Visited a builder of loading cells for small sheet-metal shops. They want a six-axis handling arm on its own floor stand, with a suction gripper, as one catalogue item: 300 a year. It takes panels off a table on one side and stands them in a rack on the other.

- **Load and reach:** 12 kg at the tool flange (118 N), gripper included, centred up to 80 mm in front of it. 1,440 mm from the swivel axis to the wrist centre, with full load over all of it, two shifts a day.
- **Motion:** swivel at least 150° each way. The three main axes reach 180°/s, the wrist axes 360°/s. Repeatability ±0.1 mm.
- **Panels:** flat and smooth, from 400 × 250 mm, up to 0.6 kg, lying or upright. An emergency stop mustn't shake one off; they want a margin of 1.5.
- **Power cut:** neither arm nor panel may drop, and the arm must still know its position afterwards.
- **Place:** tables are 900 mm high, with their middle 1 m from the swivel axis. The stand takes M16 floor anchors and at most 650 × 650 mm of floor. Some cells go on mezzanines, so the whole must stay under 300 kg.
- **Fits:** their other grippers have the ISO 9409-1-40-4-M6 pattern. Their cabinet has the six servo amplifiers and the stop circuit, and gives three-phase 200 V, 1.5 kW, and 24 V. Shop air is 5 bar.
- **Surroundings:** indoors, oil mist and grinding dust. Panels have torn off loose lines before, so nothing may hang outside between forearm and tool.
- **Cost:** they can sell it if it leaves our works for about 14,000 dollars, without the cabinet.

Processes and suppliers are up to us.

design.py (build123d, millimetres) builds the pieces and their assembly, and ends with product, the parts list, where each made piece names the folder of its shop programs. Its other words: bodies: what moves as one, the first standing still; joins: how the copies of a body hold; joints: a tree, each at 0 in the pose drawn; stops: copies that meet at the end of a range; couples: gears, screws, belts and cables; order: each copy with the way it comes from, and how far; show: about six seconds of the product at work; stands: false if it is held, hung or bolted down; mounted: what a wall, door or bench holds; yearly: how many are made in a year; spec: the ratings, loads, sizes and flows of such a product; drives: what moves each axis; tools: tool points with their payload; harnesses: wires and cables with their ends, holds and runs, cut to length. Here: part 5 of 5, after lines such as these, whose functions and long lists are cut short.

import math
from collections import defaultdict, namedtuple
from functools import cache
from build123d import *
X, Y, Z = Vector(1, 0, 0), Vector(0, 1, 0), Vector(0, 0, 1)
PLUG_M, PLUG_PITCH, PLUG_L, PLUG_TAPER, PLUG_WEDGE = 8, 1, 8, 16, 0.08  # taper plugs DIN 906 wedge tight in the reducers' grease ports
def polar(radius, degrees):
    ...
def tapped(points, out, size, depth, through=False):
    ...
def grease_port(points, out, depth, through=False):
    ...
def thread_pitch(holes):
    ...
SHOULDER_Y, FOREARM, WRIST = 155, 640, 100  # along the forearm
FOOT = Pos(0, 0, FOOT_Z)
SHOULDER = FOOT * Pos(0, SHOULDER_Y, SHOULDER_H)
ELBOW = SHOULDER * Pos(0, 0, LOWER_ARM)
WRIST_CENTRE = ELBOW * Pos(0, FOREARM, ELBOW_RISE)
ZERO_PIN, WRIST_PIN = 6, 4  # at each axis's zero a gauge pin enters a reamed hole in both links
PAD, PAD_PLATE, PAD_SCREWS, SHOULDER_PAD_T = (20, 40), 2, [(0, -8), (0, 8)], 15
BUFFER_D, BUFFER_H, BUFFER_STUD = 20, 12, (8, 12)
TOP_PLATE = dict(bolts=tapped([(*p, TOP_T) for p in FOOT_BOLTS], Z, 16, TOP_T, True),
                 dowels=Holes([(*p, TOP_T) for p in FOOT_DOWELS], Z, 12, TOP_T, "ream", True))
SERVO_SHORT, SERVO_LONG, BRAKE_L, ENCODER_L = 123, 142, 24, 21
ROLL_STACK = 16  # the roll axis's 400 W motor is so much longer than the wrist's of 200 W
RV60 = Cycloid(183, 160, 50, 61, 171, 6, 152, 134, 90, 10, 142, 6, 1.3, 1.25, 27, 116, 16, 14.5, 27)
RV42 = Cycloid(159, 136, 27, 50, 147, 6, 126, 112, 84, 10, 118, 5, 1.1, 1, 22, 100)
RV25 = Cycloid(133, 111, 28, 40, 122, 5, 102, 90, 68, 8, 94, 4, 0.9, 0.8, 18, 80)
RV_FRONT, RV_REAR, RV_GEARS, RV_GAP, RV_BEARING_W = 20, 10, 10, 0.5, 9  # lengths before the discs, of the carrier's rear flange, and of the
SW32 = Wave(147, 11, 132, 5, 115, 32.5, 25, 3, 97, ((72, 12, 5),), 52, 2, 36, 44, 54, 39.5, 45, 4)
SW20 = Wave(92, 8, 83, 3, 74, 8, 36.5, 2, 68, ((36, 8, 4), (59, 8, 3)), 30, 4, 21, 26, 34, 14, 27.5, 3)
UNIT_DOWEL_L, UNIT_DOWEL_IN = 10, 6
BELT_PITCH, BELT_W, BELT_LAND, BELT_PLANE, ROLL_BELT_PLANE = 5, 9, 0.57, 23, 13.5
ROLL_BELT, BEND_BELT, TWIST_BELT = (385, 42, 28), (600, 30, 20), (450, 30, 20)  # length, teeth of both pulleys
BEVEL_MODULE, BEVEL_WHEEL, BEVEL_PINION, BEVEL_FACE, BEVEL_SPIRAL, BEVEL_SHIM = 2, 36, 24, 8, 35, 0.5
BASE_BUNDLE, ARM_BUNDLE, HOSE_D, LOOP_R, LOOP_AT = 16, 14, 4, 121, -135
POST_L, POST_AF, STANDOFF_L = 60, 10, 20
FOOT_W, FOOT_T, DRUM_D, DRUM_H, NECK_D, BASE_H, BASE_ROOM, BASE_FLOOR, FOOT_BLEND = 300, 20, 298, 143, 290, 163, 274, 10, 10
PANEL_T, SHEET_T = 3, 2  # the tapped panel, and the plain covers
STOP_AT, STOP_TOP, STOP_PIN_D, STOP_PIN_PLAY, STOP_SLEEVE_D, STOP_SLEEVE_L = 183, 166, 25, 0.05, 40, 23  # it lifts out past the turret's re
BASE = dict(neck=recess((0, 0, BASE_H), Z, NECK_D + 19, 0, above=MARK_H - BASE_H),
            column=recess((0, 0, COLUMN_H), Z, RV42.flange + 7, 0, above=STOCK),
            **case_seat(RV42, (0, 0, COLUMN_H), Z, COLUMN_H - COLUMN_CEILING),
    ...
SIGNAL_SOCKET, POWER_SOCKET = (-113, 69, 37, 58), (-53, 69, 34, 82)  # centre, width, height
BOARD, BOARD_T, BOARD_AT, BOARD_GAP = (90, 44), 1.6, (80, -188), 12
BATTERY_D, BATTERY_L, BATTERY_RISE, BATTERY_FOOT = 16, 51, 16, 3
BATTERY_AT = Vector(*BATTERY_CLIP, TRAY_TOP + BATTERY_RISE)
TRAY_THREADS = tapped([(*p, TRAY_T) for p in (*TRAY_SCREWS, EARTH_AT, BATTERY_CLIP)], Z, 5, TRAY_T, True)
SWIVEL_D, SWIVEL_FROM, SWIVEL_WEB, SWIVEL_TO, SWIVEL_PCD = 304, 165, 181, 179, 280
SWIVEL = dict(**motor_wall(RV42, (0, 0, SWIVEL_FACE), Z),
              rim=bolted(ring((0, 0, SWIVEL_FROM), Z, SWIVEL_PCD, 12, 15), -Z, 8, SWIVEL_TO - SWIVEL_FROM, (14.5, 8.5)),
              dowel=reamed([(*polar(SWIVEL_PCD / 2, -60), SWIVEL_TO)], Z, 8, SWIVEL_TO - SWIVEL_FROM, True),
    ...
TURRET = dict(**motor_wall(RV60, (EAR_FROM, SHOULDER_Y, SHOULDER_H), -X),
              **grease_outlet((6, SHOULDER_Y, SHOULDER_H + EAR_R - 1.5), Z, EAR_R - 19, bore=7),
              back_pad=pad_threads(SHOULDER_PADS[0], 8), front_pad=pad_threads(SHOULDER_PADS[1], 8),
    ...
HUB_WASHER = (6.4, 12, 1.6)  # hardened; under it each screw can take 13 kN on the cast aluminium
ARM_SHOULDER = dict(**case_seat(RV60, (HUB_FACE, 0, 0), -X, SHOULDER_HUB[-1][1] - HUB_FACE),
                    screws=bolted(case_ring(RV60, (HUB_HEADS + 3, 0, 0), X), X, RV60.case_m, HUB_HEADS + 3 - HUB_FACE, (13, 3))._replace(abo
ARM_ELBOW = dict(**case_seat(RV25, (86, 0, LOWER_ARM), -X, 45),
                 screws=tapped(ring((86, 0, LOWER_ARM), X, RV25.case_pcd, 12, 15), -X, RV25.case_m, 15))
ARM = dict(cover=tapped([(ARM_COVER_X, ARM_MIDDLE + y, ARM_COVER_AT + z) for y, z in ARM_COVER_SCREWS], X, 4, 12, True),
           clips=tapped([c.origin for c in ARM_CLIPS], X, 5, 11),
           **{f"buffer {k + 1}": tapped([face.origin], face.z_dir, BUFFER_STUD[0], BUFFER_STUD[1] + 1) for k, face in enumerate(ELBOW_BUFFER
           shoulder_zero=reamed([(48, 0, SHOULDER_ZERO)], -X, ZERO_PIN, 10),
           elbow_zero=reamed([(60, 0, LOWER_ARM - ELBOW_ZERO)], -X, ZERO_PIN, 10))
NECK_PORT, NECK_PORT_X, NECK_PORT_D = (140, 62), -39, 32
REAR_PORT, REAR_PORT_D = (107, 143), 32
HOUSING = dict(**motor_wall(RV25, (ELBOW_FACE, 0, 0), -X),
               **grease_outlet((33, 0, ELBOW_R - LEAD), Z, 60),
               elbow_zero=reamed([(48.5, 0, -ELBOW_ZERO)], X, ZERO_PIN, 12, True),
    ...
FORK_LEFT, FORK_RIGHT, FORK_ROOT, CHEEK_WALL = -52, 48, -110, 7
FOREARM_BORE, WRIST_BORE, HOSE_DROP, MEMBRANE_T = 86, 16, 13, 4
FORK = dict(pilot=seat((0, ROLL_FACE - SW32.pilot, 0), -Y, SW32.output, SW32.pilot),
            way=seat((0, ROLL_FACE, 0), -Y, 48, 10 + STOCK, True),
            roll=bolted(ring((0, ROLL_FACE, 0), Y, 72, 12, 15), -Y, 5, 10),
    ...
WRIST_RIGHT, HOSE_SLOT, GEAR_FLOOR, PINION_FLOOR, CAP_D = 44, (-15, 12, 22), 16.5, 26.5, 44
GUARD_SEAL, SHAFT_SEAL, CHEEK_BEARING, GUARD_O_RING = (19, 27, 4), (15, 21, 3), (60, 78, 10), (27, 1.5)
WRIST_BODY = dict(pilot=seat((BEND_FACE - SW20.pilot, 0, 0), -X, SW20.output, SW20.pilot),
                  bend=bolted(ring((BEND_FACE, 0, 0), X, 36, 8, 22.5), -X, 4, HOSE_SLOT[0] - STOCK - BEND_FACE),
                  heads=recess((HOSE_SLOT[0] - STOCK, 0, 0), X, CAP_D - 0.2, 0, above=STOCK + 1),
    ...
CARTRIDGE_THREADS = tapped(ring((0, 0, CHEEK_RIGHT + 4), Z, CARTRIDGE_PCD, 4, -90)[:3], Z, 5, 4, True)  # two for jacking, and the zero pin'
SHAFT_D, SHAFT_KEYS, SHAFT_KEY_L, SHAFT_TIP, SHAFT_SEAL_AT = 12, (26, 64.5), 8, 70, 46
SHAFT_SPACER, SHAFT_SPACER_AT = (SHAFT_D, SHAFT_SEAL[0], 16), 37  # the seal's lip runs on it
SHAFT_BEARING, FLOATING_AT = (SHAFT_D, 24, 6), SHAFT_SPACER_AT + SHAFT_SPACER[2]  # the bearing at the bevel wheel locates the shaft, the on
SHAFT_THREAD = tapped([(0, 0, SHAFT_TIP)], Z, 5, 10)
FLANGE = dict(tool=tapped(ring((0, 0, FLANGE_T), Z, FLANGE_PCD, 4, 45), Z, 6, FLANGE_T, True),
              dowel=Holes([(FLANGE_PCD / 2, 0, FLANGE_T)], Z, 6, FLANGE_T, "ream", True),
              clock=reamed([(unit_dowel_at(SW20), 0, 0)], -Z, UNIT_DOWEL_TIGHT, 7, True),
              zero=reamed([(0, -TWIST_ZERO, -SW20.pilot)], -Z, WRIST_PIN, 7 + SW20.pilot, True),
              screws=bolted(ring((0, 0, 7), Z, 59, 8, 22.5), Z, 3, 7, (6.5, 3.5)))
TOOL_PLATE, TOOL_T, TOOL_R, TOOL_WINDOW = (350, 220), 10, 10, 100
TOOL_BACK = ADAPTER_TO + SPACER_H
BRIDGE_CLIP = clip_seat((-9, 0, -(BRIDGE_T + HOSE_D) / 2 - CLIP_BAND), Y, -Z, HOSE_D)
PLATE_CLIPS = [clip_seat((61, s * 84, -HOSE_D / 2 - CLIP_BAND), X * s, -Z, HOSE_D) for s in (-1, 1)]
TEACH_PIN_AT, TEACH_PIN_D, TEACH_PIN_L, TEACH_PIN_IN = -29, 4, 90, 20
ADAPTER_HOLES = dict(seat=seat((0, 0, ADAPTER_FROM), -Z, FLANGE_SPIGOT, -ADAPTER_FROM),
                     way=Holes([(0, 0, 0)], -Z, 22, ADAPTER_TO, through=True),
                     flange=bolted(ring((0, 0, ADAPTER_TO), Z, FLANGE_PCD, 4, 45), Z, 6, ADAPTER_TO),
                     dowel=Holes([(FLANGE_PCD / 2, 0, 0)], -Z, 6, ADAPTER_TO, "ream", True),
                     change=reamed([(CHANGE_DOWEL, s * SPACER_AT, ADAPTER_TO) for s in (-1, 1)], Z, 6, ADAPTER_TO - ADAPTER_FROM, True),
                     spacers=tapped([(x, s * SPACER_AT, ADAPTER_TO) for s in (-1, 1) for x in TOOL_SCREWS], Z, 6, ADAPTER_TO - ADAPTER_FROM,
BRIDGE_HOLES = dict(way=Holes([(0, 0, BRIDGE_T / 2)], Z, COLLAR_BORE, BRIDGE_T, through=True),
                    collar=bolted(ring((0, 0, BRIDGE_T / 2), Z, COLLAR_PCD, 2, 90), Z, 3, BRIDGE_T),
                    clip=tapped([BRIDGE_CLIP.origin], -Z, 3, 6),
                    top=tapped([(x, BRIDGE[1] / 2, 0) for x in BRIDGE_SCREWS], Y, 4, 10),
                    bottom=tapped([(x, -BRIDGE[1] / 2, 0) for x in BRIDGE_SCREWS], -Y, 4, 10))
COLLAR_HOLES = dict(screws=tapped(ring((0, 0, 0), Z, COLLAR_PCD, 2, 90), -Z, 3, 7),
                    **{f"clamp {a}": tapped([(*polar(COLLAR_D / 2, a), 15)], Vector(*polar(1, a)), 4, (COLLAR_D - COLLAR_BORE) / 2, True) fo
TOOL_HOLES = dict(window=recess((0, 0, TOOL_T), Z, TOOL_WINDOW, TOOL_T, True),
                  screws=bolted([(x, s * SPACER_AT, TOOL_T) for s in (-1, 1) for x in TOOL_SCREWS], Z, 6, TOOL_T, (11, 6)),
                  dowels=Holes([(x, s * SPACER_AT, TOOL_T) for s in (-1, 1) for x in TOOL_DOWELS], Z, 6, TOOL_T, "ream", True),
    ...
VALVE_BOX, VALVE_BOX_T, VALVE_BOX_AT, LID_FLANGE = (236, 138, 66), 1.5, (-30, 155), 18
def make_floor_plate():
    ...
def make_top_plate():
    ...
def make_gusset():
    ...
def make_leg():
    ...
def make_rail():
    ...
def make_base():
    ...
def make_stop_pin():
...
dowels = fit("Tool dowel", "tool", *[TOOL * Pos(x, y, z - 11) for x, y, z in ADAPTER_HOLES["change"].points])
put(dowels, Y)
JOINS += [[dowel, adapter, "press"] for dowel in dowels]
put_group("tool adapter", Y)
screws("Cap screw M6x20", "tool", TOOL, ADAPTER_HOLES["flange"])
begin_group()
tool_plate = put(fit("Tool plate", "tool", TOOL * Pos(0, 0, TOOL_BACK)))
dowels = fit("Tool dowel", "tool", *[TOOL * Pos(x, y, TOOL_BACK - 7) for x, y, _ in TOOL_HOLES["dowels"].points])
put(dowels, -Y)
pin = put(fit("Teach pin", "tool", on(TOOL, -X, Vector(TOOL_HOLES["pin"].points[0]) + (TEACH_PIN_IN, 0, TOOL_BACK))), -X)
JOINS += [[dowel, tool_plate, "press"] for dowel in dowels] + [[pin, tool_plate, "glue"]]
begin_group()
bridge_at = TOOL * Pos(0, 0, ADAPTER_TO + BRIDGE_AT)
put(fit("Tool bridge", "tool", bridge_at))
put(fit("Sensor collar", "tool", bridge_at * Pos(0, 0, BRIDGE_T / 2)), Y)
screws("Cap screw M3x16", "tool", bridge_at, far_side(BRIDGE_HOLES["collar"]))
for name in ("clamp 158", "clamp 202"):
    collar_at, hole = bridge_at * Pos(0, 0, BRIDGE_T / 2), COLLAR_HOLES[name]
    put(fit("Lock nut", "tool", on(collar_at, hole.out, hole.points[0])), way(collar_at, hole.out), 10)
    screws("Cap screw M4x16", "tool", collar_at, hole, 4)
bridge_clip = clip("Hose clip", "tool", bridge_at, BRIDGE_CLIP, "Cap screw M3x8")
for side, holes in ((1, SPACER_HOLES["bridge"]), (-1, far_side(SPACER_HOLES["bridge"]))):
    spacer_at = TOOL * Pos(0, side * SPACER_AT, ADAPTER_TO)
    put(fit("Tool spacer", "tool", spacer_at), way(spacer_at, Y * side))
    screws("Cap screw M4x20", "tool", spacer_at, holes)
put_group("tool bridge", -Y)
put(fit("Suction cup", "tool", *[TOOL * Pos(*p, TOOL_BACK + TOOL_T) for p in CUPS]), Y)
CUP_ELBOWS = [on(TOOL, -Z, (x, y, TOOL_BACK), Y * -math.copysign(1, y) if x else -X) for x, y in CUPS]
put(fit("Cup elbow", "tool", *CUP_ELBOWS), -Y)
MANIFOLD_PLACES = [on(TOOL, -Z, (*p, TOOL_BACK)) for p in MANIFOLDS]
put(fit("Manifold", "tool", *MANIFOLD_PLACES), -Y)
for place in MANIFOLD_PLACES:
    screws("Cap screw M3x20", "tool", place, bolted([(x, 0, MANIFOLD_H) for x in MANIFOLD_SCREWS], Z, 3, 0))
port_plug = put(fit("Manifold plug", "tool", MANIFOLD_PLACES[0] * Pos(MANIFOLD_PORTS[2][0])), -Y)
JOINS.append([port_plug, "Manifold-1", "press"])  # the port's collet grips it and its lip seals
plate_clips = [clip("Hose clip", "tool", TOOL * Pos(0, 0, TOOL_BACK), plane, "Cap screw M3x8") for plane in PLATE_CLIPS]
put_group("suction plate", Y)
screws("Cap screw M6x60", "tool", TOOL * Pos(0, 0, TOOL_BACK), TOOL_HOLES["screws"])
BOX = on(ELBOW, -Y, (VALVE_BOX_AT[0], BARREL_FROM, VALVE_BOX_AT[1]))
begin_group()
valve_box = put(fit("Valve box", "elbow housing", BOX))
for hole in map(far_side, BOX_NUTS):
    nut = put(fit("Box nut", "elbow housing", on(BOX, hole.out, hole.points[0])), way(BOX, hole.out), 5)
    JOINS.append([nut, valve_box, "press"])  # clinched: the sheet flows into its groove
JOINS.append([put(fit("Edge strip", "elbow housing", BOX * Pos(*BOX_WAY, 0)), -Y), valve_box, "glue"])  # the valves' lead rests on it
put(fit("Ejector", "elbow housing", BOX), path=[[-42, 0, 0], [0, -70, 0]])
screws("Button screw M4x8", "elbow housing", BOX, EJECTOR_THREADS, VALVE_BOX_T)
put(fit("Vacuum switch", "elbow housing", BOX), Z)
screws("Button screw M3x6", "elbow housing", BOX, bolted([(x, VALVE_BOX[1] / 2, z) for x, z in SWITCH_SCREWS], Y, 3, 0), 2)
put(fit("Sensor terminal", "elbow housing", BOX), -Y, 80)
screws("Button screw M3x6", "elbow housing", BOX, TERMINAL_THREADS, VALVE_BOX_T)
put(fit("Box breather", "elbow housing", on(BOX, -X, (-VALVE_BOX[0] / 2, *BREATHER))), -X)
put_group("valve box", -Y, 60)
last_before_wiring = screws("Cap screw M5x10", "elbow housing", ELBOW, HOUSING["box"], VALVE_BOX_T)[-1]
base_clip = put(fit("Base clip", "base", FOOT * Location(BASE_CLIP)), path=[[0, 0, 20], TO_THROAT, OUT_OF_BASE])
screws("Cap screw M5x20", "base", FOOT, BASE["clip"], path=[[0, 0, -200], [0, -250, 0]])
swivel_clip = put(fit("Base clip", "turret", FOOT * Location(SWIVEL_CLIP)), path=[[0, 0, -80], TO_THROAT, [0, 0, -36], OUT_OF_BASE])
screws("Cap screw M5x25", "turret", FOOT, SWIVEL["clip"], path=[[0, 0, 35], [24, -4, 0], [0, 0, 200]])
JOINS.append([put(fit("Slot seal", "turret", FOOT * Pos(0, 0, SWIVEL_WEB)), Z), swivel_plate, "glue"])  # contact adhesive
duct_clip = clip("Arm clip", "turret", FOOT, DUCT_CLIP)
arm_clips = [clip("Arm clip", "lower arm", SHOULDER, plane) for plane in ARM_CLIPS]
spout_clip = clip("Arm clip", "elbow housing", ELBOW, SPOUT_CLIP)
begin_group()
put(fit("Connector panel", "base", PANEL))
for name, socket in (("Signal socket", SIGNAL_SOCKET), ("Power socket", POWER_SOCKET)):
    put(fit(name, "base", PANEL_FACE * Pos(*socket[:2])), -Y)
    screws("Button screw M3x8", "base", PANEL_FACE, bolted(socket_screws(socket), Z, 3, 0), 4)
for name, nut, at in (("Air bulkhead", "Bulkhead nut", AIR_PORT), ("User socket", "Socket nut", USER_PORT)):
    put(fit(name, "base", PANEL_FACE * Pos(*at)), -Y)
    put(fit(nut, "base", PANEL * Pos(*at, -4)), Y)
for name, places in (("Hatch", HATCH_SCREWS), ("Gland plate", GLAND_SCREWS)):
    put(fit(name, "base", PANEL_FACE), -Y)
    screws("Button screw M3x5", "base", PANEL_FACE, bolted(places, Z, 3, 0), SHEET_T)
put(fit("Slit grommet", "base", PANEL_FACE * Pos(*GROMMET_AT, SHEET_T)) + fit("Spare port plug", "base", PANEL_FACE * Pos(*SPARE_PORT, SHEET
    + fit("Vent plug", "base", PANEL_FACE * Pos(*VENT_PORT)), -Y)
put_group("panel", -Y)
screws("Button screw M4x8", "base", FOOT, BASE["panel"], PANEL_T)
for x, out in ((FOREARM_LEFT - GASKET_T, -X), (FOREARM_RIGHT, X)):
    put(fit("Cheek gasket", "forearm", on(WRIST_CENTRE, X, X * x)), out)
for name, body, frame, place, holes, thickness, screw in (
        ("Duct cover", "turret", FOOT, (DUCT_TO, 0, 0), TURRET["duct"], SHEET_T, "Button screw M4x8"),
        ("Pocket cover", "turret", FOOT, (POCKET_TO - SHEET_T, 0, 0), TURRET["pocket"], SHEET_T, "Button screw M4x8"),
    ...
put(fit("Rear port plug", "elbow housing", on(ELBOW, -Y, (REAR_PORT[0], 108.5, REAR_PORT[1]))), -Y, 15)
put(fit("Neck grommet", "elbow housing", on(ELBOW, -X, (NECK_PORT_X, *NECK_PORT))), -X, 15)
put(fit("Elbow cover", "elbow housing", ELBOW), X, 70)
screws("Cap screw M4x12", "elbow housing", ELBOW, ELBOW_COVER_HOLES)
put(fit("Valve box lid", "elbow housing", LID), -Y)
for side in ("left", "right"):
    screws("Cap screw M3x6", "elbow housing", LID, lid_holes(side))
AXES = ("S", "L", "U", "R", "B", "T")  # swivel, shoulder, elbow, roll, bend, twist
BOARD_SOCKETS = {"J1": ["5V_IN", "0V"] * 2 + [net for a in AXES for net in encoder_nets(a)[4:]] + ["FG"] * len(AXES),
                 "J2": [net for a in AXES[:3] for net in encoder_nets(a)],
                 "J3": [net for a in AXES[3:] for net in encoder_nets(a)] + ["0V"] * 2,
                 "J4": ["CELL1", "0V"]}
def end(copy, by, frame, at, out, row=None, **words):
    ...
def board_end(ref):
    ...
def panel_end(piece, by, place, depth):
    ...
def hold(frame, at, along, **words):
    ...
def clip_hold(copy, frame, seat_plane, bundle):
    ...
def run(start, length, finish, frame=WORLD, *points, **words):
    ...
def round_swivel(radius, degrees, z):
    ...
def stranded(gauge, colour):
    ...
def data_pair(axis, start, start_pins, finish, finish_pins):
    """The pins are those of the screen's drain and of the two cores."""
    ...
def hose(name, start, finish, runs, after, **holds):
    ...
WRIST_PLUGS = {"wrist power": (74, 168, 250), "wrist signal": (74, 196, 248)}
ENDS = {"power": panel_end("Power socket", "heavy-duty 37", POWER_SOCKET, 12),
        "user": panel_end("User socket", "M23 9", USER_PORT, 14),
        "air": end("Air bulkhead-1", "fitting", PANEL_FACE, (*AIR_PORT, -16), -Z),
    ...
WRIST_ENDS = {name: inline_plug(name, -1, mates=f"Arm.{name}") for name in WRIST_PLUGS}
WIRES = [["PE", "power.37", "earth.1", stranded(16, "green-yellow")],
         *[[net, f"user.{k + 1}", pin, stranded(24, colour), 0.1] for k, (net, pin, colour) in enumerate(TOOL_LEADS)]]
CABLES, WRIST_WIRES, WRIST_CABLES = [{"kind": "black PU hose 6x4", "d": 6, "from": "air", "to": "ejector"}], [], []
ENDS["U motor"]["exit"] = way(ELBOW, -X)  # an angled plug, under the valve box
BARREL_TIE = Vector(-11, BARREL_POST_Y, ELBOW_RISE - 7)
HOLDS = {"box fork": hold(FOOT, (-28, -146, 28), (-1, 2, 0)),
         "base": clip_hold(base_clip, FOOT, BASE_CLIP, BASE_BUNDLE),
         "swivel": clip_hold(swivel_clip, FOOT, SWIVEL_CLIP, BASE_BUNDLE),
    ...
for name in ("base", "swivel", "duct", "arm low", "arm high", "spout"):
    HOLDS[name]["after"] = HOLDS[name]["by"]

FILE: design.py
WRIST_HOLDS = {"plug fork": hold(ELBOW, (22, 150, 238), (-2, -2, -1)),
               "barrel": hold(ELBOW, BARREL_TIE, Y, tie=barrel_post),
               "forearm": hold(WRIST_CENTRE, (-6, -262, -7), Y, tie=forearm_post)}
LOOP_REACH, LOOP_MIDDLE, LOOP_BEND = 82, (BASE_FLOOR + SWIVEL_FROM) / 2, 66  # a U that rolls round the base's column
LOOP_SIDE = [(LOOP_REACH * k / 4, LOOP_BEND) for k in (1, 2, 3)] + [(LOOP_REACH + math.degrees(u / LOOP_R), v) for u, v in (polar(LOOP_BEND, a) for a in (90, 54, 18))]
LOOP = [round_swivel(LOOP_R, LOOP_AT - a, LOOP_MIDDLE + side * v) for side in (-1, 1) for a, v in LOOP_SIDE[::-side]]
# Outside the castings every lead lies in a closed, oil-proof polyurethane sleeve
# The panel's runs have a service loop, so that it can be laid aside
RUNS = [run("power", 265, "box fork", FOOT, (-66, -218, 95), (-105, -200, 90), (-105, -195, 45), (-55, -195, 28), cover="ties"),
        run("user", 205, "box fork", FOOT, (14, -228, 70), (42, -230, 76), (48, -208, 52), (5, -190, 42), cover="sleeve"),
        run("air", 255, "box fork", FOOT, (-30, -225, 104), (-76, -205, 104), (-82, -188, 65), (-42, -198, 42)),
        run("earth", 118, "box fork"),
        run("J2", 118, "box fork", FOOT, (42, -178, 49), (5, -182, 38), cover="ties"), run("J3", 152, "box fork", FOOT, (68, -176, 58), (5, -175, 42), cover="ties"),
        run("box fork", 88, "base", cover="braid"),
        run("base", 548, "swivel", FOOT, *LOOP, cover="spiral"),
        run("swivel", 223, "right post", FOOT, round_swivel(112, -112, 153), round_swivel(107, -83, 180), round_swivel(110, -60, 202), cover="braid"),
        run("right post", 295, "left post", FOOT, *[round_swivel(108, a, z) for a, z in ((5, 198), (45, 188), (80, 188), (100, 196))], cover="sleeve"),
        run("left post", 150, "S motor", FOOT, (-42, 128, 258), (-70, 128, 266), cover="sleeve"),
        run("left post", 63, "upper post", cover="sleeve"),
        run("upper post", 85, "S encoder", FOOT, (-43, 85, 330), cover="sleeve"),
        run("upper post", 121, "L motor", FOOT, (-75, 88, 325), cover="sleeve"),
        run("upper post", 215, "L encoder", FOOT, (-70, 108, 335), (-155, 108, 355), cover="sleeve"),
        run("right post", 115, "duct", FOOT, (135, -18, 218), cover="sleeve"),
        # The harness crosses shoulder and elbow in bows that stand clear of the hubs
        run("duct", 510, "arm low", SHOULDER, (155, -60, -85), (155, -16, 10), (148, -14, 110), cover="sleeve"),
        run("arm low", 172, "arm high", cover="sleeve"),
        run("arm high", 435, "baffle", ELBOW, (150, -14, -110), (160, 0, -15), (168, 70, 55), cover="sleeve"),
        run("baffle", 35, "spout", cover="sleeve"),
        run("spout", 142, "side fork", ELBOW, (168, 193, 168), (162, 190, 210), cover="braid"),
        run("side fork", 125, "R motor", ELBOW, (135, 150, 205), (160, 165, 178)), run("side fork", 120, "R encoder", ELBOW, (125, 145, 212), (158, 132, 185)),
        *[run("side fork", 66, name) for name in WRIST_PLUGS],
        run("side fork", 98, "barrel fork", cover="braid"),
        run("barrel fork", 150, "ejector", ELBOW, (8, 125, 186), (8, 88, 178), (30, 70, 175)),
        run("barrel fork", 150, "valve", ELBOW, (0, 130, 184), (-5, 95, 178), (2, 73, 158), cover="sleeve"),
        run("barrel fork", 250, "switch", ELBOW, (0, 135, 192), (-12, 95, 190), (-60, 70, 185), (-120, 67, 192), cover="sleeve"),
        run("barrel fork", 205, "sensor", ELBOW, (0, 135, 186), (-12, 95, 180), (-55, 85, 152), cover="sleeve"),
        run("barrel fork", 205, "neck fork", ELBOW, (18, 158, 170), (8, 160, 110), (-10, 144, 68), (-36, 140, 62), cover="sleeve"),
        run("neck fork", 130, "U motor", ELBOW, (-85, 136, 60), (-105, 108, 56), cover="sleeve"),
        run("neck fork", 165, "U encoder", ELBOW, (-105, 120, 76), (-132, 70, 80), cover="sleeve")]
WRIST_RUNS = [run("wrist power", 55, "plug fork"), run("wrist signal", 70, "plug fork"),
              run("plug fork", 95, "barrel", ELBOW, (-2, 130, 220), (-11, 140, 198), cover="braid"),
              run("barrel", 236, "forearm", cover="braid"),
              run("forearm", 55, "B motor", WRIST_CENTRE, (-18, -238, -10)), run("forearm", 65, "B encoder", WRIST_CENTRE, (10, -236, -12)),
              run("forearm", 130, "T motor", WRIST_CENTRE, (10, -180, -16)), run("forearm", 130, "T encoder", WRIST_CENTRE, (-32, -180, -16))]


def manifold_port(n, port):
    return end(f"Manifold-{n + 1}", "fitting", MANIFOLD_PLACES[n], *MANIFOLD_PORTS[port])


HARNESSES = [
    {"name": "Arm", "after": last_before_wiring, "ends": ENDS, "holds": HOLDS, "runs": RUNS, "wires": WIRES, "cables": CABLES},
    {"name": "Wrist", "after": forearm_post, "ends": WRIST_ENDS, "holds": WRIST_HOLDS, "runs": WRIST_RUNS, "wires": WRIST_WIRES, "cables": WRIST_CABLES},
    {"name": "Signal", "after": last_before_wiring, "ends": {"signal": panel_end("Signal socket", "heavy-duty 24", SIGNAL_SOCKET, 12), "J1": board_end("J1")},
     "runs": [run("signal", 275, "J1", FOOT, (-112, -222, 48), (-70, -228, 22), (-10, -228, 26), (25, -226, 52), (50, -208, 62), cover="ties")],
     "wires": [[net, f"signal.{k + 1}", f"J1.{k + 1}", stranded(24, ("red", "black")[k % 2]), 0.3] for k, net in enumerate(BOARD_SOCKETS["J1"][:4])],
     "cables": [data_pair(axis, "signal", pins, "J1", pins) for axis, pins in zip(AXES, [(17 + n, 5 + 2 * n, 6 + 2 * n) for n in range(6)])]},
    {"name": "Battery", "after": last_before_wiring,
     "ends": {"cell": end("Battery-1", "lead", FOOT, BATTERY_AT + X * BATTERY_L / 2, X, Y, pitch=2), "J4": board_end("J4")},
     "runs": [run("cell", 90, "J4", FOOT, (124, -228, 36), (108, -208, 50), cover="twisted")],
     "wires": [[net, f"cell.{k + 1}", f"J4.{k + 1}", f"AWG24 {('red', 'black')[k]}", 0.001] for k, net in enumerate(BOARD_SOCKETS["J4"])]},
    hose("Gauge", end("Ejector-1", "fitting", BOX, EJECTOR_PORTS["gauge"], -X), end("Vacuum switch-1", "fitting", BOX, SWITCH_PORT, -Y),
         [run("a", 205, "b", ELBOW, (-20, 55, 188), (-105, 60, 192))], last_before_wiring),
    # One hose runs through the hollow forearm, wrist and flange to the tool, where a loop round the axis takes up the twist
    hose("Vacuum", end("Ejector-1", "fitting", BOX, EJECTOR_PORTS["vacuum"], -X), manifold_port(1, 2),
         [run("a", 140, "barrel", ELBOW, (15, 78, 200), (0, 120, 195)),
          run("barrel", 392, "forearm", WRIST_CENTRE, (5, -340, 4), (6, -262, 2), (8, -190, -24)),
          run("forearm", 410, "tool", WRIST_CENTRE, (-1, -84, -32), (-2, -70, -72), (-2, -28, -70), (-1, -14, -25), (0, 20, 0), (0, WRIST, 0),
              (10, WRIST + 20, -2), (15, WRIST + 28, 14), (2, WRIST + 35, 24)),
          run("tool", 150, "b", TOOL, (-24, 36, 26), (-52, 62, 6))], last_before_wiring,
         barrel=hold(ELBOW, BARREL_TIE + (12, 0, -2), Y, tie=barrel_post), forearm=hold(WRIST_CENTRE, (0, FORK_ROOT + 2, -HOSE_DROP), Y, by="Hose grommet-1"),
         tool=clip_hold(bridge_clip, bridge_at, BRIDGE_CLIP, HOSE_D)),
    hose("Link", manifold_port(0, 3), manifold_port(1, 3), [run("a", 195, "b", TOOL, (-60, -66, 19), (-63, 0, 14), (-60, 66, 19))], plate_clips[1]),
]
for n, side in enumerate((-1, 1)):
    cups = [end(f"Cup elbow-{k + 1}", "fitting", CUP_ELBOWS[k], ELBOW_MOUTH, X) for k in range(3 * n, 3 * n + 3)]
    HARNESSES += [
        hose(f"Near cup {n + 1}", manifold_port(n, 0), cups[0], [run("a", 95, "b", TOOL, (-112, side * 62, 44), (-135, side * 50, 42))], plate_clips[1]),
        hose(f"Middle cup {n + 1}", manifold_port(n, 1), cups[1], [run("a", 80, "b", TOOL, (-62, side * 90, 20), (-42, side * 97, 36))], plate_clips[1]),
        hose(f"Far cup {n + 1}", manifold_port(n, 4), cups[2], [run("a", 101, "clip"), run("clip", 125, "b", TOOL, (110, side * 55, 45), (138, side * 50, 42))],
             plate_clips[1], clip=clip_hold(plate_clips[n], TOOL * Pos(0, 0, TOOL_BACK), PLATE_CLIPS[n], HOSE_D))]


def copies(name, piece):
    return [place * piece for place in PLACES[name]]


if __name__ == "__main__":
    assembly = Compound(children=[
        *copies("Floor plate", make_floor_plate()),  # Floor plate
        *copies("Leg", make_leg()),  # Leg
        *copies("Gusset", make_gusset()),  # Gusset
        *copies("Rail", make_rail()),  # Rail
        *copies("Top plate", make_top_plate()),  # Top plate
        *copies("Base", make_base()),  # Base
        *copies("Battery tray", make_battery_tray()),  # Battery tray
        *copies("Encoder board", make_encoder_board()),  # Encoder board
        *copies("Turret", make_turret()),  # Turret
        *copies("Swivel plate", make_swivel_plate()),  # Swivel plate
        *copies("Main pinion", make_main_pinion()),  # Main pinion
        *copies("Shoulder pinion", make_shoulder_pinion()),  # Shoulder pinion
        *copies("Lower arm", make_lower_arm()),  # Lower arm
        *copies("Elbow housing", make_elbow_housing()),  # Elbow housing
        *copies("Elbow pinion", make_elbow_pinion()),  # Elbow pinion
        *copies("Roll pulley", make_roll_pulley()),  # Roll pulley
        *copies("Roll motor bracket", make_roll_motor_bracket()),  # Roll motor bracket
        *copies("Spout baffle", make_spout_baffle()),  # Spout baffle
        *copies("Roll guard tube", make_roll_guard_tube()),  # Roll guard tube
        *copies("Forearm", make_forearm()),  # Forearm
        *copies("Wrist body", make_wrist_body()),  # Wrist body
        *copies("Bend pulley", make_bend_pulley()),  # Bend pulley
        *copies("Bearing cartridge", make_bearing_cartridge()),  # Bearing cartridge
        *copies("Twist shaft", make_twist_shaft()),  # Twist shaft
        *copies("Twist pulley", make_twist_pulley()),  # Twist pulley
        *copies("Motor plate", make_motor_plate()),  # Motor plate
        *copies("Twist guard tube", make_twist_guard_tube()),  # Twist guard tube
        *copies("Tool flange", make_tool_flange()),  # Tool flange
        *copies("Tool adapter", make_tool_adapter()),  # Tool adapter
        *copies("Tool plate", make_tool_plate()),  # Tool plate
        *copies("Tool bridge", make_tool_bridge()),  # Tool bridge
        *copies("Sensor collar", make_sensor_collar()),  # Sensor collar
        *copies("Tool spacer", make_tool_spacer()),  # Tool spacer
        *copies("Valve box", make_valve_box()),  # Valve box
        *copies("Connector panel", make_connector_panel()),  # Connector panel
        *copies("Hatch", make_hatch()),  # Hatch
        *copies("Gland plate", make_gland_plate()),  # Gland plate
        *copies("Duct cover", make_duct_cover()),  # Duct cover
        *copies("Pocket cover", make_pocket_cover()),  # Pocket cover
        *copies("Arm cover", make_arm_cover()),  # Arm cover
        *copies("Cheek cover", make_cheek_cover()),  # Cheek cover
        *copies("Elbow cover", make_elbow_cover()),  # Elbow cover
        *copies("Valve box lid", make_valve_box_lid()),  # Valve box lid
        *copies("Belt shim", make_belt_shim()),  # Belt shim
        *copies("Slot seal", make_slot_seal()),  # Slot seal
        *copies("Cheek gasket", make_cheek_gasket()),  # Cheek gasket
        *copies("Stop pin", make_stop_pin()),  # Stop pin
        *copies("Well seal", make_well_seal()),  # Well seal

        *copies("Foot dowel", make_pin(12, 30)),  # Foot dowel
        *copies("Main reducer case", make_reducer_case(RV42)),  # Main reducer case
        *copies("Main reducer carrier", make_reducer_carrier(RV42)),  # Main reducer carrier
        *copies("Main reducer seal", make_ring(RV42.carrier, RV42.bore, 5, 3)),  # Main reducer seal
        *copies("Main reducer bearing", make_ring(RV42.carrier + 0.02, RV42.bore, RV_BEARING_W, 1)),  # Main reducer bearing
        *copies("Main reducer crank", make_reducer_crank(RV42)),  # Main reducer crank
        *copies("Main reducer disc", make_reducer_disc(RV42)),  # Main reducer disc
        *copies("Main carrier O-ring", make_o_ring(RV42.o_ring)),  # Main carrier O-ring
        *copies("Main case O-ring", make_o_ring(132.4)),  # Main case O-ring
        *copies("Grease plug", make_grease_plug()),  # Grease plug
        *copies("Board standoff", make_clinch_standoff()),  # Board standoff
        *copies("Battery", make_pin(BATTERY_D, BATTERY_L)),  # Battery
        *copies("Battery clip", make_battery_clip()),  # Battery clip
        *copies("Base clip", make_p_clip(BASE_BUNDLE, nut=True)),  # Base clip
        *copies("Earth washer", make_ring(5.3, 10, 3)),  # Earth washer
        *copies("Foot washer", make_ring(17, 30, 3)),  # Foot washer
        *copies("Hub washer", make_ring(*HUB_WASHER)),  # Hub washer
        *copies("Stop buffer", make_stop_buffer()),  # Stop buffer
        *copies("Stop sleeve", make_ring(STOP_PIN_D, STOP_SLEEVE_D, STOP_SLEEVE_L)),  # Stop sleeve
        *copies("Shoulder stop pad", make_stop_pad(SHOULDER_PAD_T)),  # Shoulder stop pad
        *copies("Turret dowel", make_pin(8, 20)),  # Turret dowel
        *copies("Turret tie post", make_post(POST_AF, POST_L, 6, 9)),  # Turret tie post
        *copies("Short motor stator", make_servo_stator(SERVO_SHORT)),  # Short motor stator
        *copies("Short motor rotor", make_servo_rotor(SERVO_SHORT)),  # Short motor rotor
        *copies("Short motor brake", make_servo_brake()),  # Short motor brake
        *copies("Short motor encoder", make_servo_encoder()),  # Short motor encoder
        *copies("Motor O-ring", make_o_ring(116)),  # Motor O-ring
        *copies("Shoulder reducer case", make_reducer_case(RV60)),  # Shoulder reducer case
        *copies("Shoulder reducer carrier", make_reducer_carrier(RV60)),  # Shoulder reducer carrier
        *copies("Shoulder reducer seal", make_ring(RV60.carrier, RV60.bore, 5, 3)),  # Shoulder reducer seal
        *copies("Shoulder reducer bearing", make_ring(RV60.carrier + 0.02, RV60.bore, RV_BEARING_W, 1)),  # Shoulder reducer bearing
        *copies("Shoulder reducer crank", make_reducer_crank(RV60)),  # Shoulder reducer crank
        *copies("Shoulder reducer disc", make_reducer_disc(RV60)),  # Shoulder reducer disc
        *copies("Shoulder carrier O-ring", make_o_ring(RV60.o_ring)),  # Shoulder carrier O-ring
        *copies("Shoulder case O-ring", make_o_ring(156.4)),  # Shoulder case O-ring
        *copies("Long motor stator", make_servo_stator(SERVO_LONG)),  # Long motor stator
        *copies("Long motor rotor", make_servo_rotor(SERVO_LONG)),  # Long motor rotor
        *copies("Long motor brake", make_servo_brake()),  # Long motor brake
        *copies("Long motor encoder", make_servo_encoder()),  # Long motor encoder
        *copies("Arm clip", make_p_clip(ARM_BUNDLE)),  # Arm clip
        *copies("Elbow reducer case", make_reducer_case(RV25)),  # Elbow reducer case
        *copies("Elbow reducer carrier", make_reducer_carrier(RV25)),  # Elbow reducer carrier
        *copies("Elbow reducer seal", make_ring(RV25.carrier, RV25.bore, 5, 3)),  # Elbow reducer seal
        *copies("Elbow reducer bearing", make_ring(RV25.carrier + 0.02, RV25.bore, RV_BEARING_W, 1)),  # Elbow reducer bearing
        *copies("Elbow reducer crank", make_reducer_crank(RV25)),  # Elbow reducer crank
        *copies("Elbow reducer disc", make_reducer_disc(RV25)),  # Elbow reducer disc
        *copies("Elbow carrier O-ring", make_o_ring(RV25.o_ring)),  # Elbow carrier O-ring
        *copies("Elbow case O-ring", make_o_ring(107.4)),  # Elbow case O-ring
        *copies("Arm tie post", make_round_post()),  # Arm tie post
        *copies("Roll unit housing", make_wave_housing(SW32)),  # Roll unit housing
        *copies("Roll unit output", make_wave_output(SW32)),  # Roll unit output
        *copies("Roll unit wave generator", make_wave_generator(SW32)),  # Roll unit wave generator
        *copies("Unit dowel", make_pin(WRIST_PIN, UNIT_DOWEL_L)),  # Unit dowel
        *copies("Roll motor stator", make_small_motor_stator(ROLL_STACK)),  # Roll motor stator
        *copies("Roll motor rotor", make_small_motor_rotor(ROLL_STACK, ROLL_BELT_PLANE - 7)),  # Roll motor rotor
        *copies("Roll motor brake", make_small_motor_brake()),  # Roll motor brake
        *copies("Roll motor encoder", make_small_motor_encoder()),  # Roll motor encoder
        *copies("Wrist motor stator", make_small_motor_stator()),  # Wrist motor stator
        *copies("Wrist motor rotor", make_small_motor_rotor()),  # Wrist motor rotor
        *copies("Wrist motor brake", make_small_motor_brake()),  # Wrist motor brake
        *copies("Wrist motor encoder", make_small_motor_encoder()),  # Wrist motor encoder
        *copies("Roll motor pulley", make_motor_pulley(ROLL_BELT[2])),  # Roll motor pulley
        *copies("Roll belt", make_belt(ROLL_BELT)),  # Roll belt
        *copies("Clip standoff", make_post(8, STANDOFF_L, 5, 8)),  # Clip standoff
        *copies("Hose grommet", make_hose_grommet()),  # Hose grommet
        *copies("Sight plug", make_blind_grommet(WRIST_BORE, WRIST_BORE + 3, MEMBRANE_T)),  # Sight plug
        *copies("Wrist unit housing", make_wave_housing(SW20)),  # Wrist unit housing
        *copies("Wrist unit output", make_wave_output(SW20)),  # Wrist unit output
        *copies("Wrist unit wave generator", make_wave_generator(SW20)),  # Wrist unit wave generator
        *copies("Bevel pinion", make_bevel_pinion()),  # Bevel pinion
        *copies("Gear room cap", make_ring(0, CAP_D + 0.08, 4.5, 3)),  # Gear room cap
        *copies("Cheek bearing inner ring", make_bearing_ring(*CHEEK_BEARING, False)),  # Cheek bearing inner ring
        *copies("Cheek bearing outer ring", make_bearing_ring(*CHEEK_BEARING, True)),  # Cheek bearing outer ring
        *copies("Shaft bearing inner ring", make_bearing_ring(*SHAFT_BEARING, False)),  # Shaft bearing inner ring
        *copies("Shaft bearing outer ring", make_bearing_ring(*SHAFT_BEARING, True)),  # Shaft bearing outer ring
        *copies("Key", make_key()),  # Key
        *copies("Bevel wheel", make_bevel_wheel()),  # Bevel wheel
        *copies("Shaft washer", make_ring(5.3, 15, 1.2)),  # Shaft washer
        *copies("Wrist motor pulley", make_motor_pulley(BEND_BELT[2])),  # Wrist motor pulley
        *copies("Bend belt", make_belt(BEND_BELT)),  # Bend belt
        *copies("Twist belt", make_belt(TWIST_BELT)),  # Twist belt
        *copies("Bevel shim", make_ring(SHAFT_D + 0.1, 15.5, BEVEL_SHIM)),  # Bevel shim
        *copies("Guard tube seal", make_ring(GUARD_SEAL[0], GUARD_SEAL[1] + 0.08, GUARD_SEAL[2])),  # Guard tube seal
        *copies("Guard tube O-ring", make_o_ring(GUARD_O_RING[0] + 0.3, GUARD_O_RING[1])),  # Guard tube O-ring
        *copies("Shaft seal", make_ring(SHAFT_SEAL[0], SHAFT_SEAL[1] + 0.08, SHAFT_SEAL[2])),  # Shaft seal
        *copies("Shaft spacer", make_shaft_spacer()),  # Shaft spacer
        *copies("Flange dowel", make_pin(6, 12)),  # Flange dowel
        *copies("Tool dowel", make_pin(6, 16)),  # Tool dowel
        *copies("Teach pin", make_pin(TEACH_PIN_D, TEACH_PIN_L)),  # Teach pin
        *copies("Lock nut", make_lock_nut()),  # Lock nut
        *copies("Hose clip", make_p_clip(HOSE_D, 3)),  # Hose clip
        *copies("Suction cup", make_suction_cup()),  # Suction cup
        *copies("Cup elbow", make_push_in_elbow()),  # Cup elbow
        *copies("Manifold", make_manifold()),  # Manifold
        *copies("Manifold plug", make_manifold_plug()),  # Manifold plug
        *copies("Box nut", make_clinch_nut()),  # Box nut
        *copies("Ejector", make_ejector()),  # Ejector
        *copies("Vacuum switch", make_vacuum_switch()),  # Vacuum switch
        *copies("Sensor terminal", make_sensor_terminal()),  # Sensor terminal
        *copies("Box breather", make_blind_grommet(25, 33, VALVE_BOX_T, 16)),  # Box breather
        *copies("Edge strip", make_edge_strip()),  # Edge strip
        *copies("Signal socket", make_heavy_duty_socket(SIGNAL_SOCKET)),  # Signal socket
        *copies("Power socket", make_heavy_duty_socket(POWER_SOCKET)),  # Power socket
        *copies("Air bulkhead", make_air_bulkhead()),  # Air bulkhead
        *copies("Bulkhead nut", make_panel_nut(20)),  # Bulkhead nut
        *copies("User socket", make_user_socket()),  # User socket
        *copies("Socket nut", make_panel_nut(28)),  # Socket nut
        *copies("Slit grommet", make_slit_grommet()),  # Slit grommet
        *copies("Spare port plug", make_blind_grommet(20, 26, SHEET_T)),  # Spare port plug
        *copies("Vent plug", make_blind_grommet(14, 19, PANEL_T)),  # Vent plug
        *copies("Rear port plug", make_blind_grommet(REAR_PORT_D, 38, 5.5)),  # Rear port plug
        *copies("Neck grommet", make_blind_grommet(NECK_PORT_D, 38, 7, bore=10)),  # Neck grommet
        *copies("Button screw M3x5", make_screw("Button", 3, 5)),  # Button screw M3x5
        *copies("Button screw M3x6", make_screw("Button", 3, 6)),  # Button screw M3x6
        *copies("Button screw M3x8", make_screw("Button", 3, 8)),  # Button screw M3x8
        *copies("Button screw M4x8", make_screw("Button", 4, 8)),  # Button screw M4x8
        *copies("Button screw M4x10", make_screw("Button", 4, 10)),  # Button screw M4x10
        *copies("Button screw M4x12", make_screw("Button", 4, 12)),  # Button screw M4x12
        *copies("Button screw M5x8", make_screw("Button", 5, 8)),  # Button screw M5x8
        *copies("Button screw M6x6", make_screw("Button", 6, 6)),  # Button screw M6x6
        *copies("Button screw M5x10", make_screw("Button", 5, 10)),  # Button screw M5x10
        *copies("Cap screw M3x6", make_screw("Cap", 3, 6)),  # Cap screw M3x6
        *copies("Cap screw M3x8", make_screw("Cap", 3, 8)),  # Cap screw M3x8
        *copies("Cap screw M3x10", make_screw("Cap", 3, 10)),  # Cap screw M3x10
        *copies("Cap screw M3x14", make_screw("Cap", 3, 14)),  # Cap screw M3x14
        *copies("Cap screw M3x16", make_screw("Cap", 3, 16)),  # Cap screw M3x16
        *copies("Cap screw M3x20", make_screw("Cap", 3, 20)),  # Cap screw M3x20
        *copies("Cap screw M4x12", make_screw("Cap", 4, 12)),  # Cap screw M4x12
        *copies("Cap screw M4x14", make_screw("Cap", 4, 14)),  # Cap screw M4x14
        *copies("Cap screw M4x16", make_screw("Cap", 4, 16)),  # Cap screw M4x16
        *copies("Cap screw M4x20", make_screw("Cap", 4, 20)),  # Cap screw M4x20
        *copies("Cap screw M5x10", make_screw("Cap", 5, 10)),  # Cap screw M5x10
        *copies("Cap screw M5x12", make_screw("Cap", 5, 12)),  # Cap screw M5x12
        *copies("Cap screw M5x20", make_screw("Cap", 5, 20)),  # Cap screw M5x20
        *copies("Cap screw M5x25", make_screw("Cap", 5, 25)),  # Cap screw M5x25
        *copies("Cap screw M5x60", make_screw("Cap", 5, 60)),  # Cap screw M5x60
        *copies("Cap screw M5x70", make_screw("Cap", 5, 70)),  # Cap screw M5x70
        *copies("Cap screw M6x20", make_screw("Cap", 6, 20)),  # Cap screw M6x20
        *copies("Cap screw M6x35", make_screw("Cap", 6, 35)),  # Cap screw M6x35
        *copies("Cap screw M6x45", make_screw("Cap", 6, 45)),  # Cap screw M6x45
        *copies("Cap screw M6x60", make_screw("Cap", 6, 60)),  # Cap screw M6x60
        *copies("Cap screw M8x16", make_screw("Cap", 8, 16)),  # Cap screw M8x16
        *copies("Cap screw M8x25", make_screw("Cap", 8, 25)),  # Cap screw M8x25
        *copies("Cap screw M10x20", make_screw("Cap", 10, 20)),  # Cap screw M10x20
        *copies("Cap screw M16x40", make_screw("Cap", 16, 40)),  # Cap screw M16x40
        *copies("Set screw M4x5", make_screw("Set", 4, 5)),  # Set screw M4x5
        *copies("Set screw M5x4", make_screw("Set", 5, 4)),  # Set screw M5x4
        *copies("Set screw M8x8", make_screw("Set", 8, 8)),  # Set screw M8x8
        *copies("Set screw M8x20", make_screw("Set", 8, 20)),  # Set screw M8x20
    ])


TEAL, GREY, LIGHT_GREY, YELLOW = "#034a49 paint", "#727272 paint", "#a0a0a0 paint", "#7c7c02 paint"
ANODISED = "#8f8f92 anodised aluminium"


def thread_list(*sets, male=False):
    return [{"male": male, "d": h.d, "pitch": thread_pitch(h), "from": list(Vector(p)), "to": list(Vector(p) - h.out * h.depth)}
            for h in sets if h.kind == "tap" for p in h.points]


def made(material, finish, *holes):
    return {"material": material, "finish": finish, **({"threads": thread_list(*holes)} if thread_list(*holes) else {})}


def bought(name, material, finish, grams, *holes, stud=None, **words):
    threads = thread_list(*holes) + (thread_list(tapped([(0, 0, 0)], Z, *stud), male=True) if stud else [])
    return {"bought": name, "material": material, "finish": finish, "grams": grams, **({"threads": threads} if threads else {}), **words}


def reducer_pieces(size, rv, name, kg):
    shares = {"case": (0.33, TEAL, case_holes(rv)), "carrier": (0.33, "bright steel", carrier_threads(rv)), "crank": (0.035, "bright steel"),
              "disc": (0.1, "blackened steel"), "bearing": (0.03, "bright steel"), "seal": (0.01, "black rubber")}
    return {f"{size} reducer {part}": bought(name, "alloy steel", finish, round(1000 * kg * share), *holes) for part, (share, finish, *holes) in shares.items()}


def motor_pieces(kind, name, kg, *shaft_thread):
    shares = {"stator": (0.62, TEAL), "rotor": (0.24, "bright steel", *shaft_thread), "brake": (0.1, TEAL), "encoder": (0.04, TEAL)}
    return {f"{kind} motor {part}": bought(name, "steel", finish, round(1000 * kg * share), *holes) for part, (share, finish, *holes) in shares.items()}


def wave_pieces(size, unit, name, grams):
    parts = (("housing", TEAL, []), ("output", "bright steel", wave_output_threads(unit)), ("wave generator", "bright steel", [wave_stub_threads(unit)]))
    return {f"{size} unit {part}": bought(name, "alloy steel", finish, g, *holes) for (part, finish, holes), g in zip(parts, grams)}


STEEL, SHEET, CAST_ALUMINIUM, ALUMINIUM = "mild steel S235", "steel DC01", "aluminium A356", "aluminium 6061-T6"
MADE = {
    "Floor plate": made(STEEL, LIGHT_GREY),
    "Leg": made(STEEL, GREY),
    "Rail": made(STEEL, GREY),
    "Gusset": made(STEEL, LIGHT_GREY),
    "Top plate": made(STEEL, LIGHT_GREY, *TOP_PLATE.values()),
    "Base": made("cast iron", TEAL, *BASE.values()),
    "Connector panel": made(SHEET, TEAL, PANEL_THREADS),
    "Gland plate": made(SHEET, TEAL),
    "Hatch": made(SHEET, TEAL),
    "Battery tray": made(STEEL, "zinc steel", TRAY_THREADS),
    "Encoder board": made("FR4", "green plastic"),
    "Swivel plate": made("cast iron", TEAL, *SWIVEL.values()),
    "Turret": made("ductile iron", TEAL, *TURRET.values()),
    "Duct cover": made(SHEET, TEAL),
    "Pocket cover": made(SHEET, TEAL),
    "Main pinion": made("case-hardening steel 16MnCr5", "blackened steel"),
    "Elbow pinion": made("case-hardening steel 16MnCr5", "blackened steel"),
    "Lower arm": made(CAST_ALUMINIUM, TEAL, *ARM_SHOULDER.values(), *ARM_ELBOW.values(), *ARM.values()),
    "Arm cover": made(SHEET, TEAL),
    "Elbow housing": made(CAST_ALUMINIUM, TEAL, *HOUSING.values()),
    "Elbow cover": made("PC-ABS", TEAL),
    "Roll motor bracket": made(STEEL, "zinc steel", MOTOR_THREADS),
    "Roll pulley": made(ALUMINIUM, "aluminium"),
    "Roll guard tube": made("acetal (POM)", "white plastic"),
    "Forearm": made(CAST_ALUMINIUM, TEAL, *FORK.values()),
    "Cheek cover": made("aluminium 5052-H32", TEAL),
    "Motor plate": made(STEEL, "zinc steel", MOTOR_THREADS),
    "Bend pulley": made(ALUMINIUM, "aluminium"),
    "Twist pulley": made(ALUMINIUM, "aluminium"),
    "Wrist body": made(CAST_ALUMINIUM, TEAL, *WRIST_BODY.values()),
    "Bearing cartridge": made("steel C45", "blackened steel", CARTRIDGE_THREADS),
    "Twist shaft": made("steel C45", "blackened steel", SHAFT_THREAD),
    "Twist guard tube": made("acetal (POM)", "white plastic"),
    "Tool flange": made("steel C45", "blackened steel", *FLANGE.values()),
    "Tool adapter": made(ALUMINIUM, ANODISED, *ADAPTER_HOLES.values()),
    "Tool spacer": made(ALUMINIUM, ANODISED),
    "Tool bridge": made(ALUMINIUM, ANODISED, *BRIDGE_HOLES.values()),
    "Sensor collar": made(ALUMINIUM, "#101010 anodised aluminium", *COLLAR_HOLES.values()),
    "Tool plate": made(ALUMINIUM, ANODISED, *TOOL_HOLES.values()),
    "Valve box": made(SHEET, YELLOW),
    "Valve box lid": made(SHEET, YELLOW),
    "Spout baffle": made("foam", "black rubber"),
    "Belt shim": made(SHEET, "zinc steel"),
    "Slot seal": made("rubber NBR", "black rubber"),
    "Cheek gasket": made("rubber NBR", "black rubber"),
    "Stop pin": made("structural steel S355", "zinc steel"),
    "Well seal": made("rubber NBR", "black rubber"),
    "Shoulder pinion": made("case-hardening steel 16MnCr5", "blackened steel"),
}
RUBBER = ("rubber NBR", "black rubber")
SERVO = "AC servo motor 200 V, {}, with 24 V spring brake of {} N m and absolute encoder"
BOUGHT = {
    **reducer_pieces("Main", RV42, "cycloidal reducer size 42, 120 to 1, 412 N m, with angular contact main bearings", 6.3),
    **reducer_pieces("Shoulder", RV60, "cycloidal reducer size 60, 120 to 1, 600 N m, with angular contact main bearings", 8.9),
    **reducer_pieces("Elbow", RV25, "cycloidal reducer size 25, 120 to 1, 245 N m, with angular contact main bearings", 3.8),
    **motor_pieces("Short", SERVO.format("850 W, 5.4 N m, up to 4500 rpm, frame 130, sealed sockets M17 and M12", 12.7), 7.5, SERVO_SHAFT_THREAD),
    **motor_pieces("Long", SERVO.format("1300 W, 8.3 N m, up to 4500 rpm, frame 130, sealed sockets M23 and M12", 19.6), 9, SERVO_SHAFT_THREAD),
    **motor_pieces("Roll", SERVO.format("400 W, 1.27 N m, up to 6000 rpm, frame 60", 1.27), 1.6),
    **motor_pieces("Wrist", SERVO.format("200 W, 0.64 N m, up to 6000 rpm, frame 60", 1.27), 1.2),
    **wave_pieces("Roll", SW32, "strain wave reducer, sealed hollow unit size 32, 50 to 1, 76 N m, with crossed roller bearing", (2900, 900, 560)),
    **wave_pieces("Wrist", SW20, "strain wave reducer, sealed hollow unit size 20, 50 to 1, 25 N m, with crossed roller bearing", (800, 330, 220)),
    "Main carrier O-ring": {"bought": f"ORING {RV42.o_ring}x2"},
    "Shoulder carrier O-ring": {"bought": f"ORING {RV60.o_ring}x2"},
    "Elbow carrier O-ring": {"bought": f"ORING {RV25.o_ring}x2"},
    "Motor O-ring": {"bought": "ORING 116x2"},
    "Main case O-ring": {"bought": "ORING 132x2"},
    "Shoulder case O-ring": {"bought": "ORING 156x2"},
    "Elbow case O-ring": {"bought": "ORING 107x2"},
    "Guard tube O-ring": {"bought": "ORING {}x{}".format(*GUARD_O_RING)},
    "Grease plug": bought(f"taper screw plug DIN906 M{PLUG_M}x{PLUG_PITCH}, steel, hexagon socket 4", STEEL, "blackened steel", 2.5,
                          threads=[{**thread, "taper": f"1:{PLUG_TAPER}"} for thread in thread_list(grease_port([(0, 0, 0)], Z, PLUG_L), male=True)]),
    "Roll motor pulley": bought("timing pulley HTD 5M, 28 teeth, 9 mm belt, bore 11, keyway", "aluminium", "aluminium", 60, PULLEY_SET_SCREW),
    "Wrist motor pulley": bought("timing pulley HTD 5M, 20 teeth, 9 mm belt, bore 11, keyway", "aluminium", "aluminium", 32, PULLEY_SET_SCREW),
    **{f"{name} belt": bought(f"timing belt round-tooth 5 mm, 9 wide, endless, {belt[0]} long", "rubber", "black rubber", round(belt[0] * 0.03), flexible=True)
       for name, belt in (("Roll", ROLL_BELT), ("Bend", BEND_BELT), ("Twist", TWIST_BELT))},
    "Bevel wheel": bought("hardened and lapped spiral bevel gear, module 2, 36 teeth, bore 12 with keyway", "alloy steel", "blackened steel", 190),
    "Bevel pinion": bought("hardened and lapped spiral bevel gear, module 2, 24 teeth, bored and drilled to order", "alloy steel", "blackened steel", 70),
    "Cheek bearing inner ring": bought("sealed deep groove ball bearing 6812-2RS", "bearing steel", "bright steel", 45),
    "Cheek bearing outer ring": bought("sealed deep groove ball bearing 6812-2RS", "bearing steel", "bright steel", 60),
    "Shaft bearing inner ring": bought("sealed deep groove ball bearing 6901-2RS", "bearing steel", "bright steel", 3),
    "Shaft bearing outer ring": bought("sealed deep groove ball bearing 6901-2RS", "bearing steel", "bright steel", 8),
    "Key": bought("parallel key DIN 6885 A 4 x 4 x 8", "steel", "bright steel", 1),
    "Shaft washer": bought("large washer ISO 7093 M5", "steel", "zinc steel", 1.5),
    "Earth washer": bought("earthing contact washer 5.3 x 10 x 3", "brass", "brass", 1.4),
    "Gear room cap": bought(f"steel-backed sealing cap {CAP_D} x 4.5", "steel", "black rubber", 9),
    "Foot dowel": {"bought": "ISO2338 12x30"},
    "Tool dowel": {"bought": "ISO2338 6x16"},
    "Flange dowel": {"bought": "ISO2338 6x12"},
    "Turret dowel": {"bought": "ISO2338 8x20"},
    "Unit dowel": {"bought": f"ISO2338 {WRIST_PIN}x{UNIT_DOWEL_L}"},
    "Foot washer": {"bought": "ISO7089 M16"},
    "Hub washer": bought("hardened washer ISO 7089 M6, 300 HV", "steel", "zinc steel", 1),
    "Teach pin": bought("hardened and ground pin 4 h6 x 90, 60 HRC", "bearing steel", "blackened steel", 9),
    "Stop buffer": bought(f"polyurethane stop buffer {BUFFER_D} x {BUFFER_H}, 95 Shore A, on a steel plate with stud M8", "steel", TEAL, 18, stud=BUFFER_STUD),
    "Shoulder stop pad": bought(f"polyurethane stop pad {PAD[0]} x {PAD[1]} x {SHOULDER_PAD_T}, 95 Shore A, on a steel plate", "steel", TEAL, 25),
    "Stop sleeve": bought(f"polyurethane buffer sleeve {STOP_PIN_D} x {STOP_SLEEVE_D} x {STOP_SLEEVE_L}, 95 Shore A", "TPU", TEAL, 21),
    "Battery clip": bought(f"open spring clip {BATTERY_D}, screw-on", "PA6", "black plastic", 2),
    "Board standoff": {"bought": f"STANDOFF M3x{BOARD_GAP}"},
    "Battery": bought("primary lithium battery pack ER6, 3.6 V 2 Ah, with fuse and lead", "steel", "#5a3c8c plastic", 20),
    "Base clip": bought(f"rubber-lined P-clip {BASE_BUNDLE} x 12, with captive nut M5", "steel", "zinc steel", 12, CLIP_NUT),
    "Arm clip": bought(f"rubber-lined P-clip {ARM_BUNDLE} x 12", "steel", "zinc steel", 10),
    "Hose clip": bought(f"nylon P-clip {HOSE_D} x 12", "PA6", "black plastic", 1),
    "Turret tie post": bought("hexagon standoff M6 x 60, male and female", "brass", "zinc steel", 42, tapped([(0, 0, POST_L)], Z, 6, 12), stud=(6, 9)),
    "Arm tie post": bought("round standoff 10 x 60, female M6", "aluminium", "aluminium", 12, tapped([(0, 0, 0)], -Z, 6, 14)),
    "Clip standoff": bought("hexagon standoff M5 x 20, male and female", "brass", "brass", 9, tapped([(0, 0, STANDOFF_L)], Z, 5, 12), stud=(5, 8)),
    "Signal socket": bought("heavy-duty bulkhead connector, 24 poles, 250 V 10 A", "aluminium", TEAL, 95),
    "Power socket": bought("heavy-duty bulkhead connector, 36 poles and earth, 400 V 16 A", "aluminium", TEAL, 140),
    "User socket": bought("circular panel connector M28, 9 poles, with cap", "aluminium", TEAL, 45, stud=(28, 14)),
    "Socket nut": bought("panel nut M28 x 1", "brass", "brass", 9, tapped([(0, 0, 4)], Z, 28, 4)),
    "Air bulkhead": bought("bulkhead push-in fitting M20 x 1 for 6 mm tube, with a tapped supply port", "brass", TEAL, 55, stud=(20, 16)),
    "Bulkhead nut": bought("panel nut M20 x 1", "brass", "brass", 6, tapped([(0, 0, 4)], Z, 20, 4)),
    "Slit grommet": bought("oval slit grommet 54 x 38", "rubber NBR", TEAL, 7),
    "Spare port plug": bought("blind grommet 20", "rubber NBR", TEAL, 2),
    "Vent plug": bought("blind grommet 14", "rubber NBR", TEAL, 1),
    "Rear port plug": bought("blind grommet 32", "rubber NBR", TEAL, 5),
    "Neck grommet": bought("slit membrane grommet 32, opening 10", *RUBBER, 4),
    "Hose grommet": bought(f"membrane grommet {FOREARM_BORE}, opening {WRIST_BORE}, pierced beside it for a {HOSE_D} mm hose", *RUBBER, 22),
    "Sight plug": bought(f"clear blind grommet {WRIST_BORE}", "silicone", "clear", 1),
    "Box breather": bought("push-in breather cap 25", *RUBBER, 12),
    "Edge strip": bought("rubber edge strip, angle 3 x 3.5 x 1, by the metre", *RUBBER, 1),
    "Suction cup": bought("bellows vacuum cup 25, nitrile, on a plain spigot M5, 17 N at -60 kPa", "aluminium", "black rubber", 9, stud=(5, 4.5)),
    "Cup elbow": bought("push-in elbow M5 for 4 mm tube", "brass", "dark grey plastic", 6, stud=(5, 4)),
    "Guard tube seal": bought("radial shaft seal {} x {} x {}".format(*GUARD_SEAL), *RUBBER, 2),
    "Shaft seal": bought("radial shaft seal {} x {} x {}".format(*SHAFT_SEAL), *RUBBER, 1.5),
    "Shaft spacer": bought("hardened and ground inner ring IR {} x {} x {}".format(*SHAFT_SPACER), "bearing steel", "bright steel", 8),
    "Bevel shim": bought("shim ring 12 x 15.5, from a set of 0.2 to 0.8", "steel", "bright steel", 0.3),
    "Sensor terminal": bought("spring terminal block, 3 poles, 5 mm pitch, 250 V 10 A, with two inserts M3", "PA6", "grey plastic", 12, TERMINAL_THREADS),
    "Manifold": bought("push-in manifold, five ports for 4 mm tube", "aluminium", "aluminium", 25),
    "Manifold plug": bought("blanking plug for a 4 mm push-in port", "PP", "black plastic", 0.5),
    "Lock nut": {"bought": "ISO4035 M4", "finish": "blackened steel"},
    "Box nut": {"bought": "CLINCH M3"},
    "Ejector": bought("vacuum ejector, 25 l/min, -85 kPa, with two solenoid valves 24 V 1 W (suction normally open, blow-off normally closed), non-return valve and silencer",
                      "aluminium", "dark grey plastic", 210, EJECTOR_THREADS),
    "Vacuum switch": bought("digital vacuum switch 24 V 1 W, on a foot", "ABS", "grey plastic", 60),

    **{name: {"bought": f"{SCREW_STANDARDS[name.split()[0]]} {name.split()[2]}", "finish": "blackened steel"} for name in PLACES if " screw M" in name},
}

product = {
    "name": "Six-axis handling arm on a pedestal",
    "yearly": 300,
    "pieces": {**{name: {"folder": name.lower().replace(" ", "_"), **words} for name, words in MADE.items()}, **BOUGHT},
    "bodies": dict(BODIES),
    "joins": JOINS,
    "joints": JOINTS,
    "stops": STOPS,
    "couples": COUPLES,
    "drives": DRIVES,
    "tools": [{"on": flange, "at": point(TOOL), "payload_kg": 12, "limits": {"bend": [-105, 90], "twist": [-180, 180]}}],
    "harnesses": HARNESSES,
    "order": STEPS[0],
    "stands": False,
    "mounted": [floor_plate],
    "spec": {"grams": 247000, "volts": 200, "watts": 1500, "mates": [[flange, "PCD 40"]], "loads": [{"on": flange, "newtons": 118}],
             "flows": [{"of": "air", "bar": 0.8, "in": point(CUP_ELBOWS[0], -Z * (TOOL_T + 15)), "out": point(CUP_ELBOWS[0], ELBOW_MOUTH - X * 3), "bore": 2}]},
    "show": [{"move": {"swivel": -70, "shoulder": 25, "elbow": -15, "bend": -50}, "seconds": 1.2},
             {"move": {"shoulder": 48, "elbow": -17, "bend": -25}, "seconds": 0.8},
             {"move": {"shoulder": 15, "elbow": 5, "bend": -80}, "seconds": 0.8},
             {"move": {"swivel": 100, "roll": 90, "bend": 60, "twist": -180}, "seconds": 1.6},
             {"move": {"shoulder": 45, "elbow": 45, "bend": 30}, "seconds": 0.8},
             {"move": {"swivel": 0, "shoulder": 0, "elbow": 0, "roll": 0, "bend": 0, "twist": 0}, "seconds": 1.4}],
}
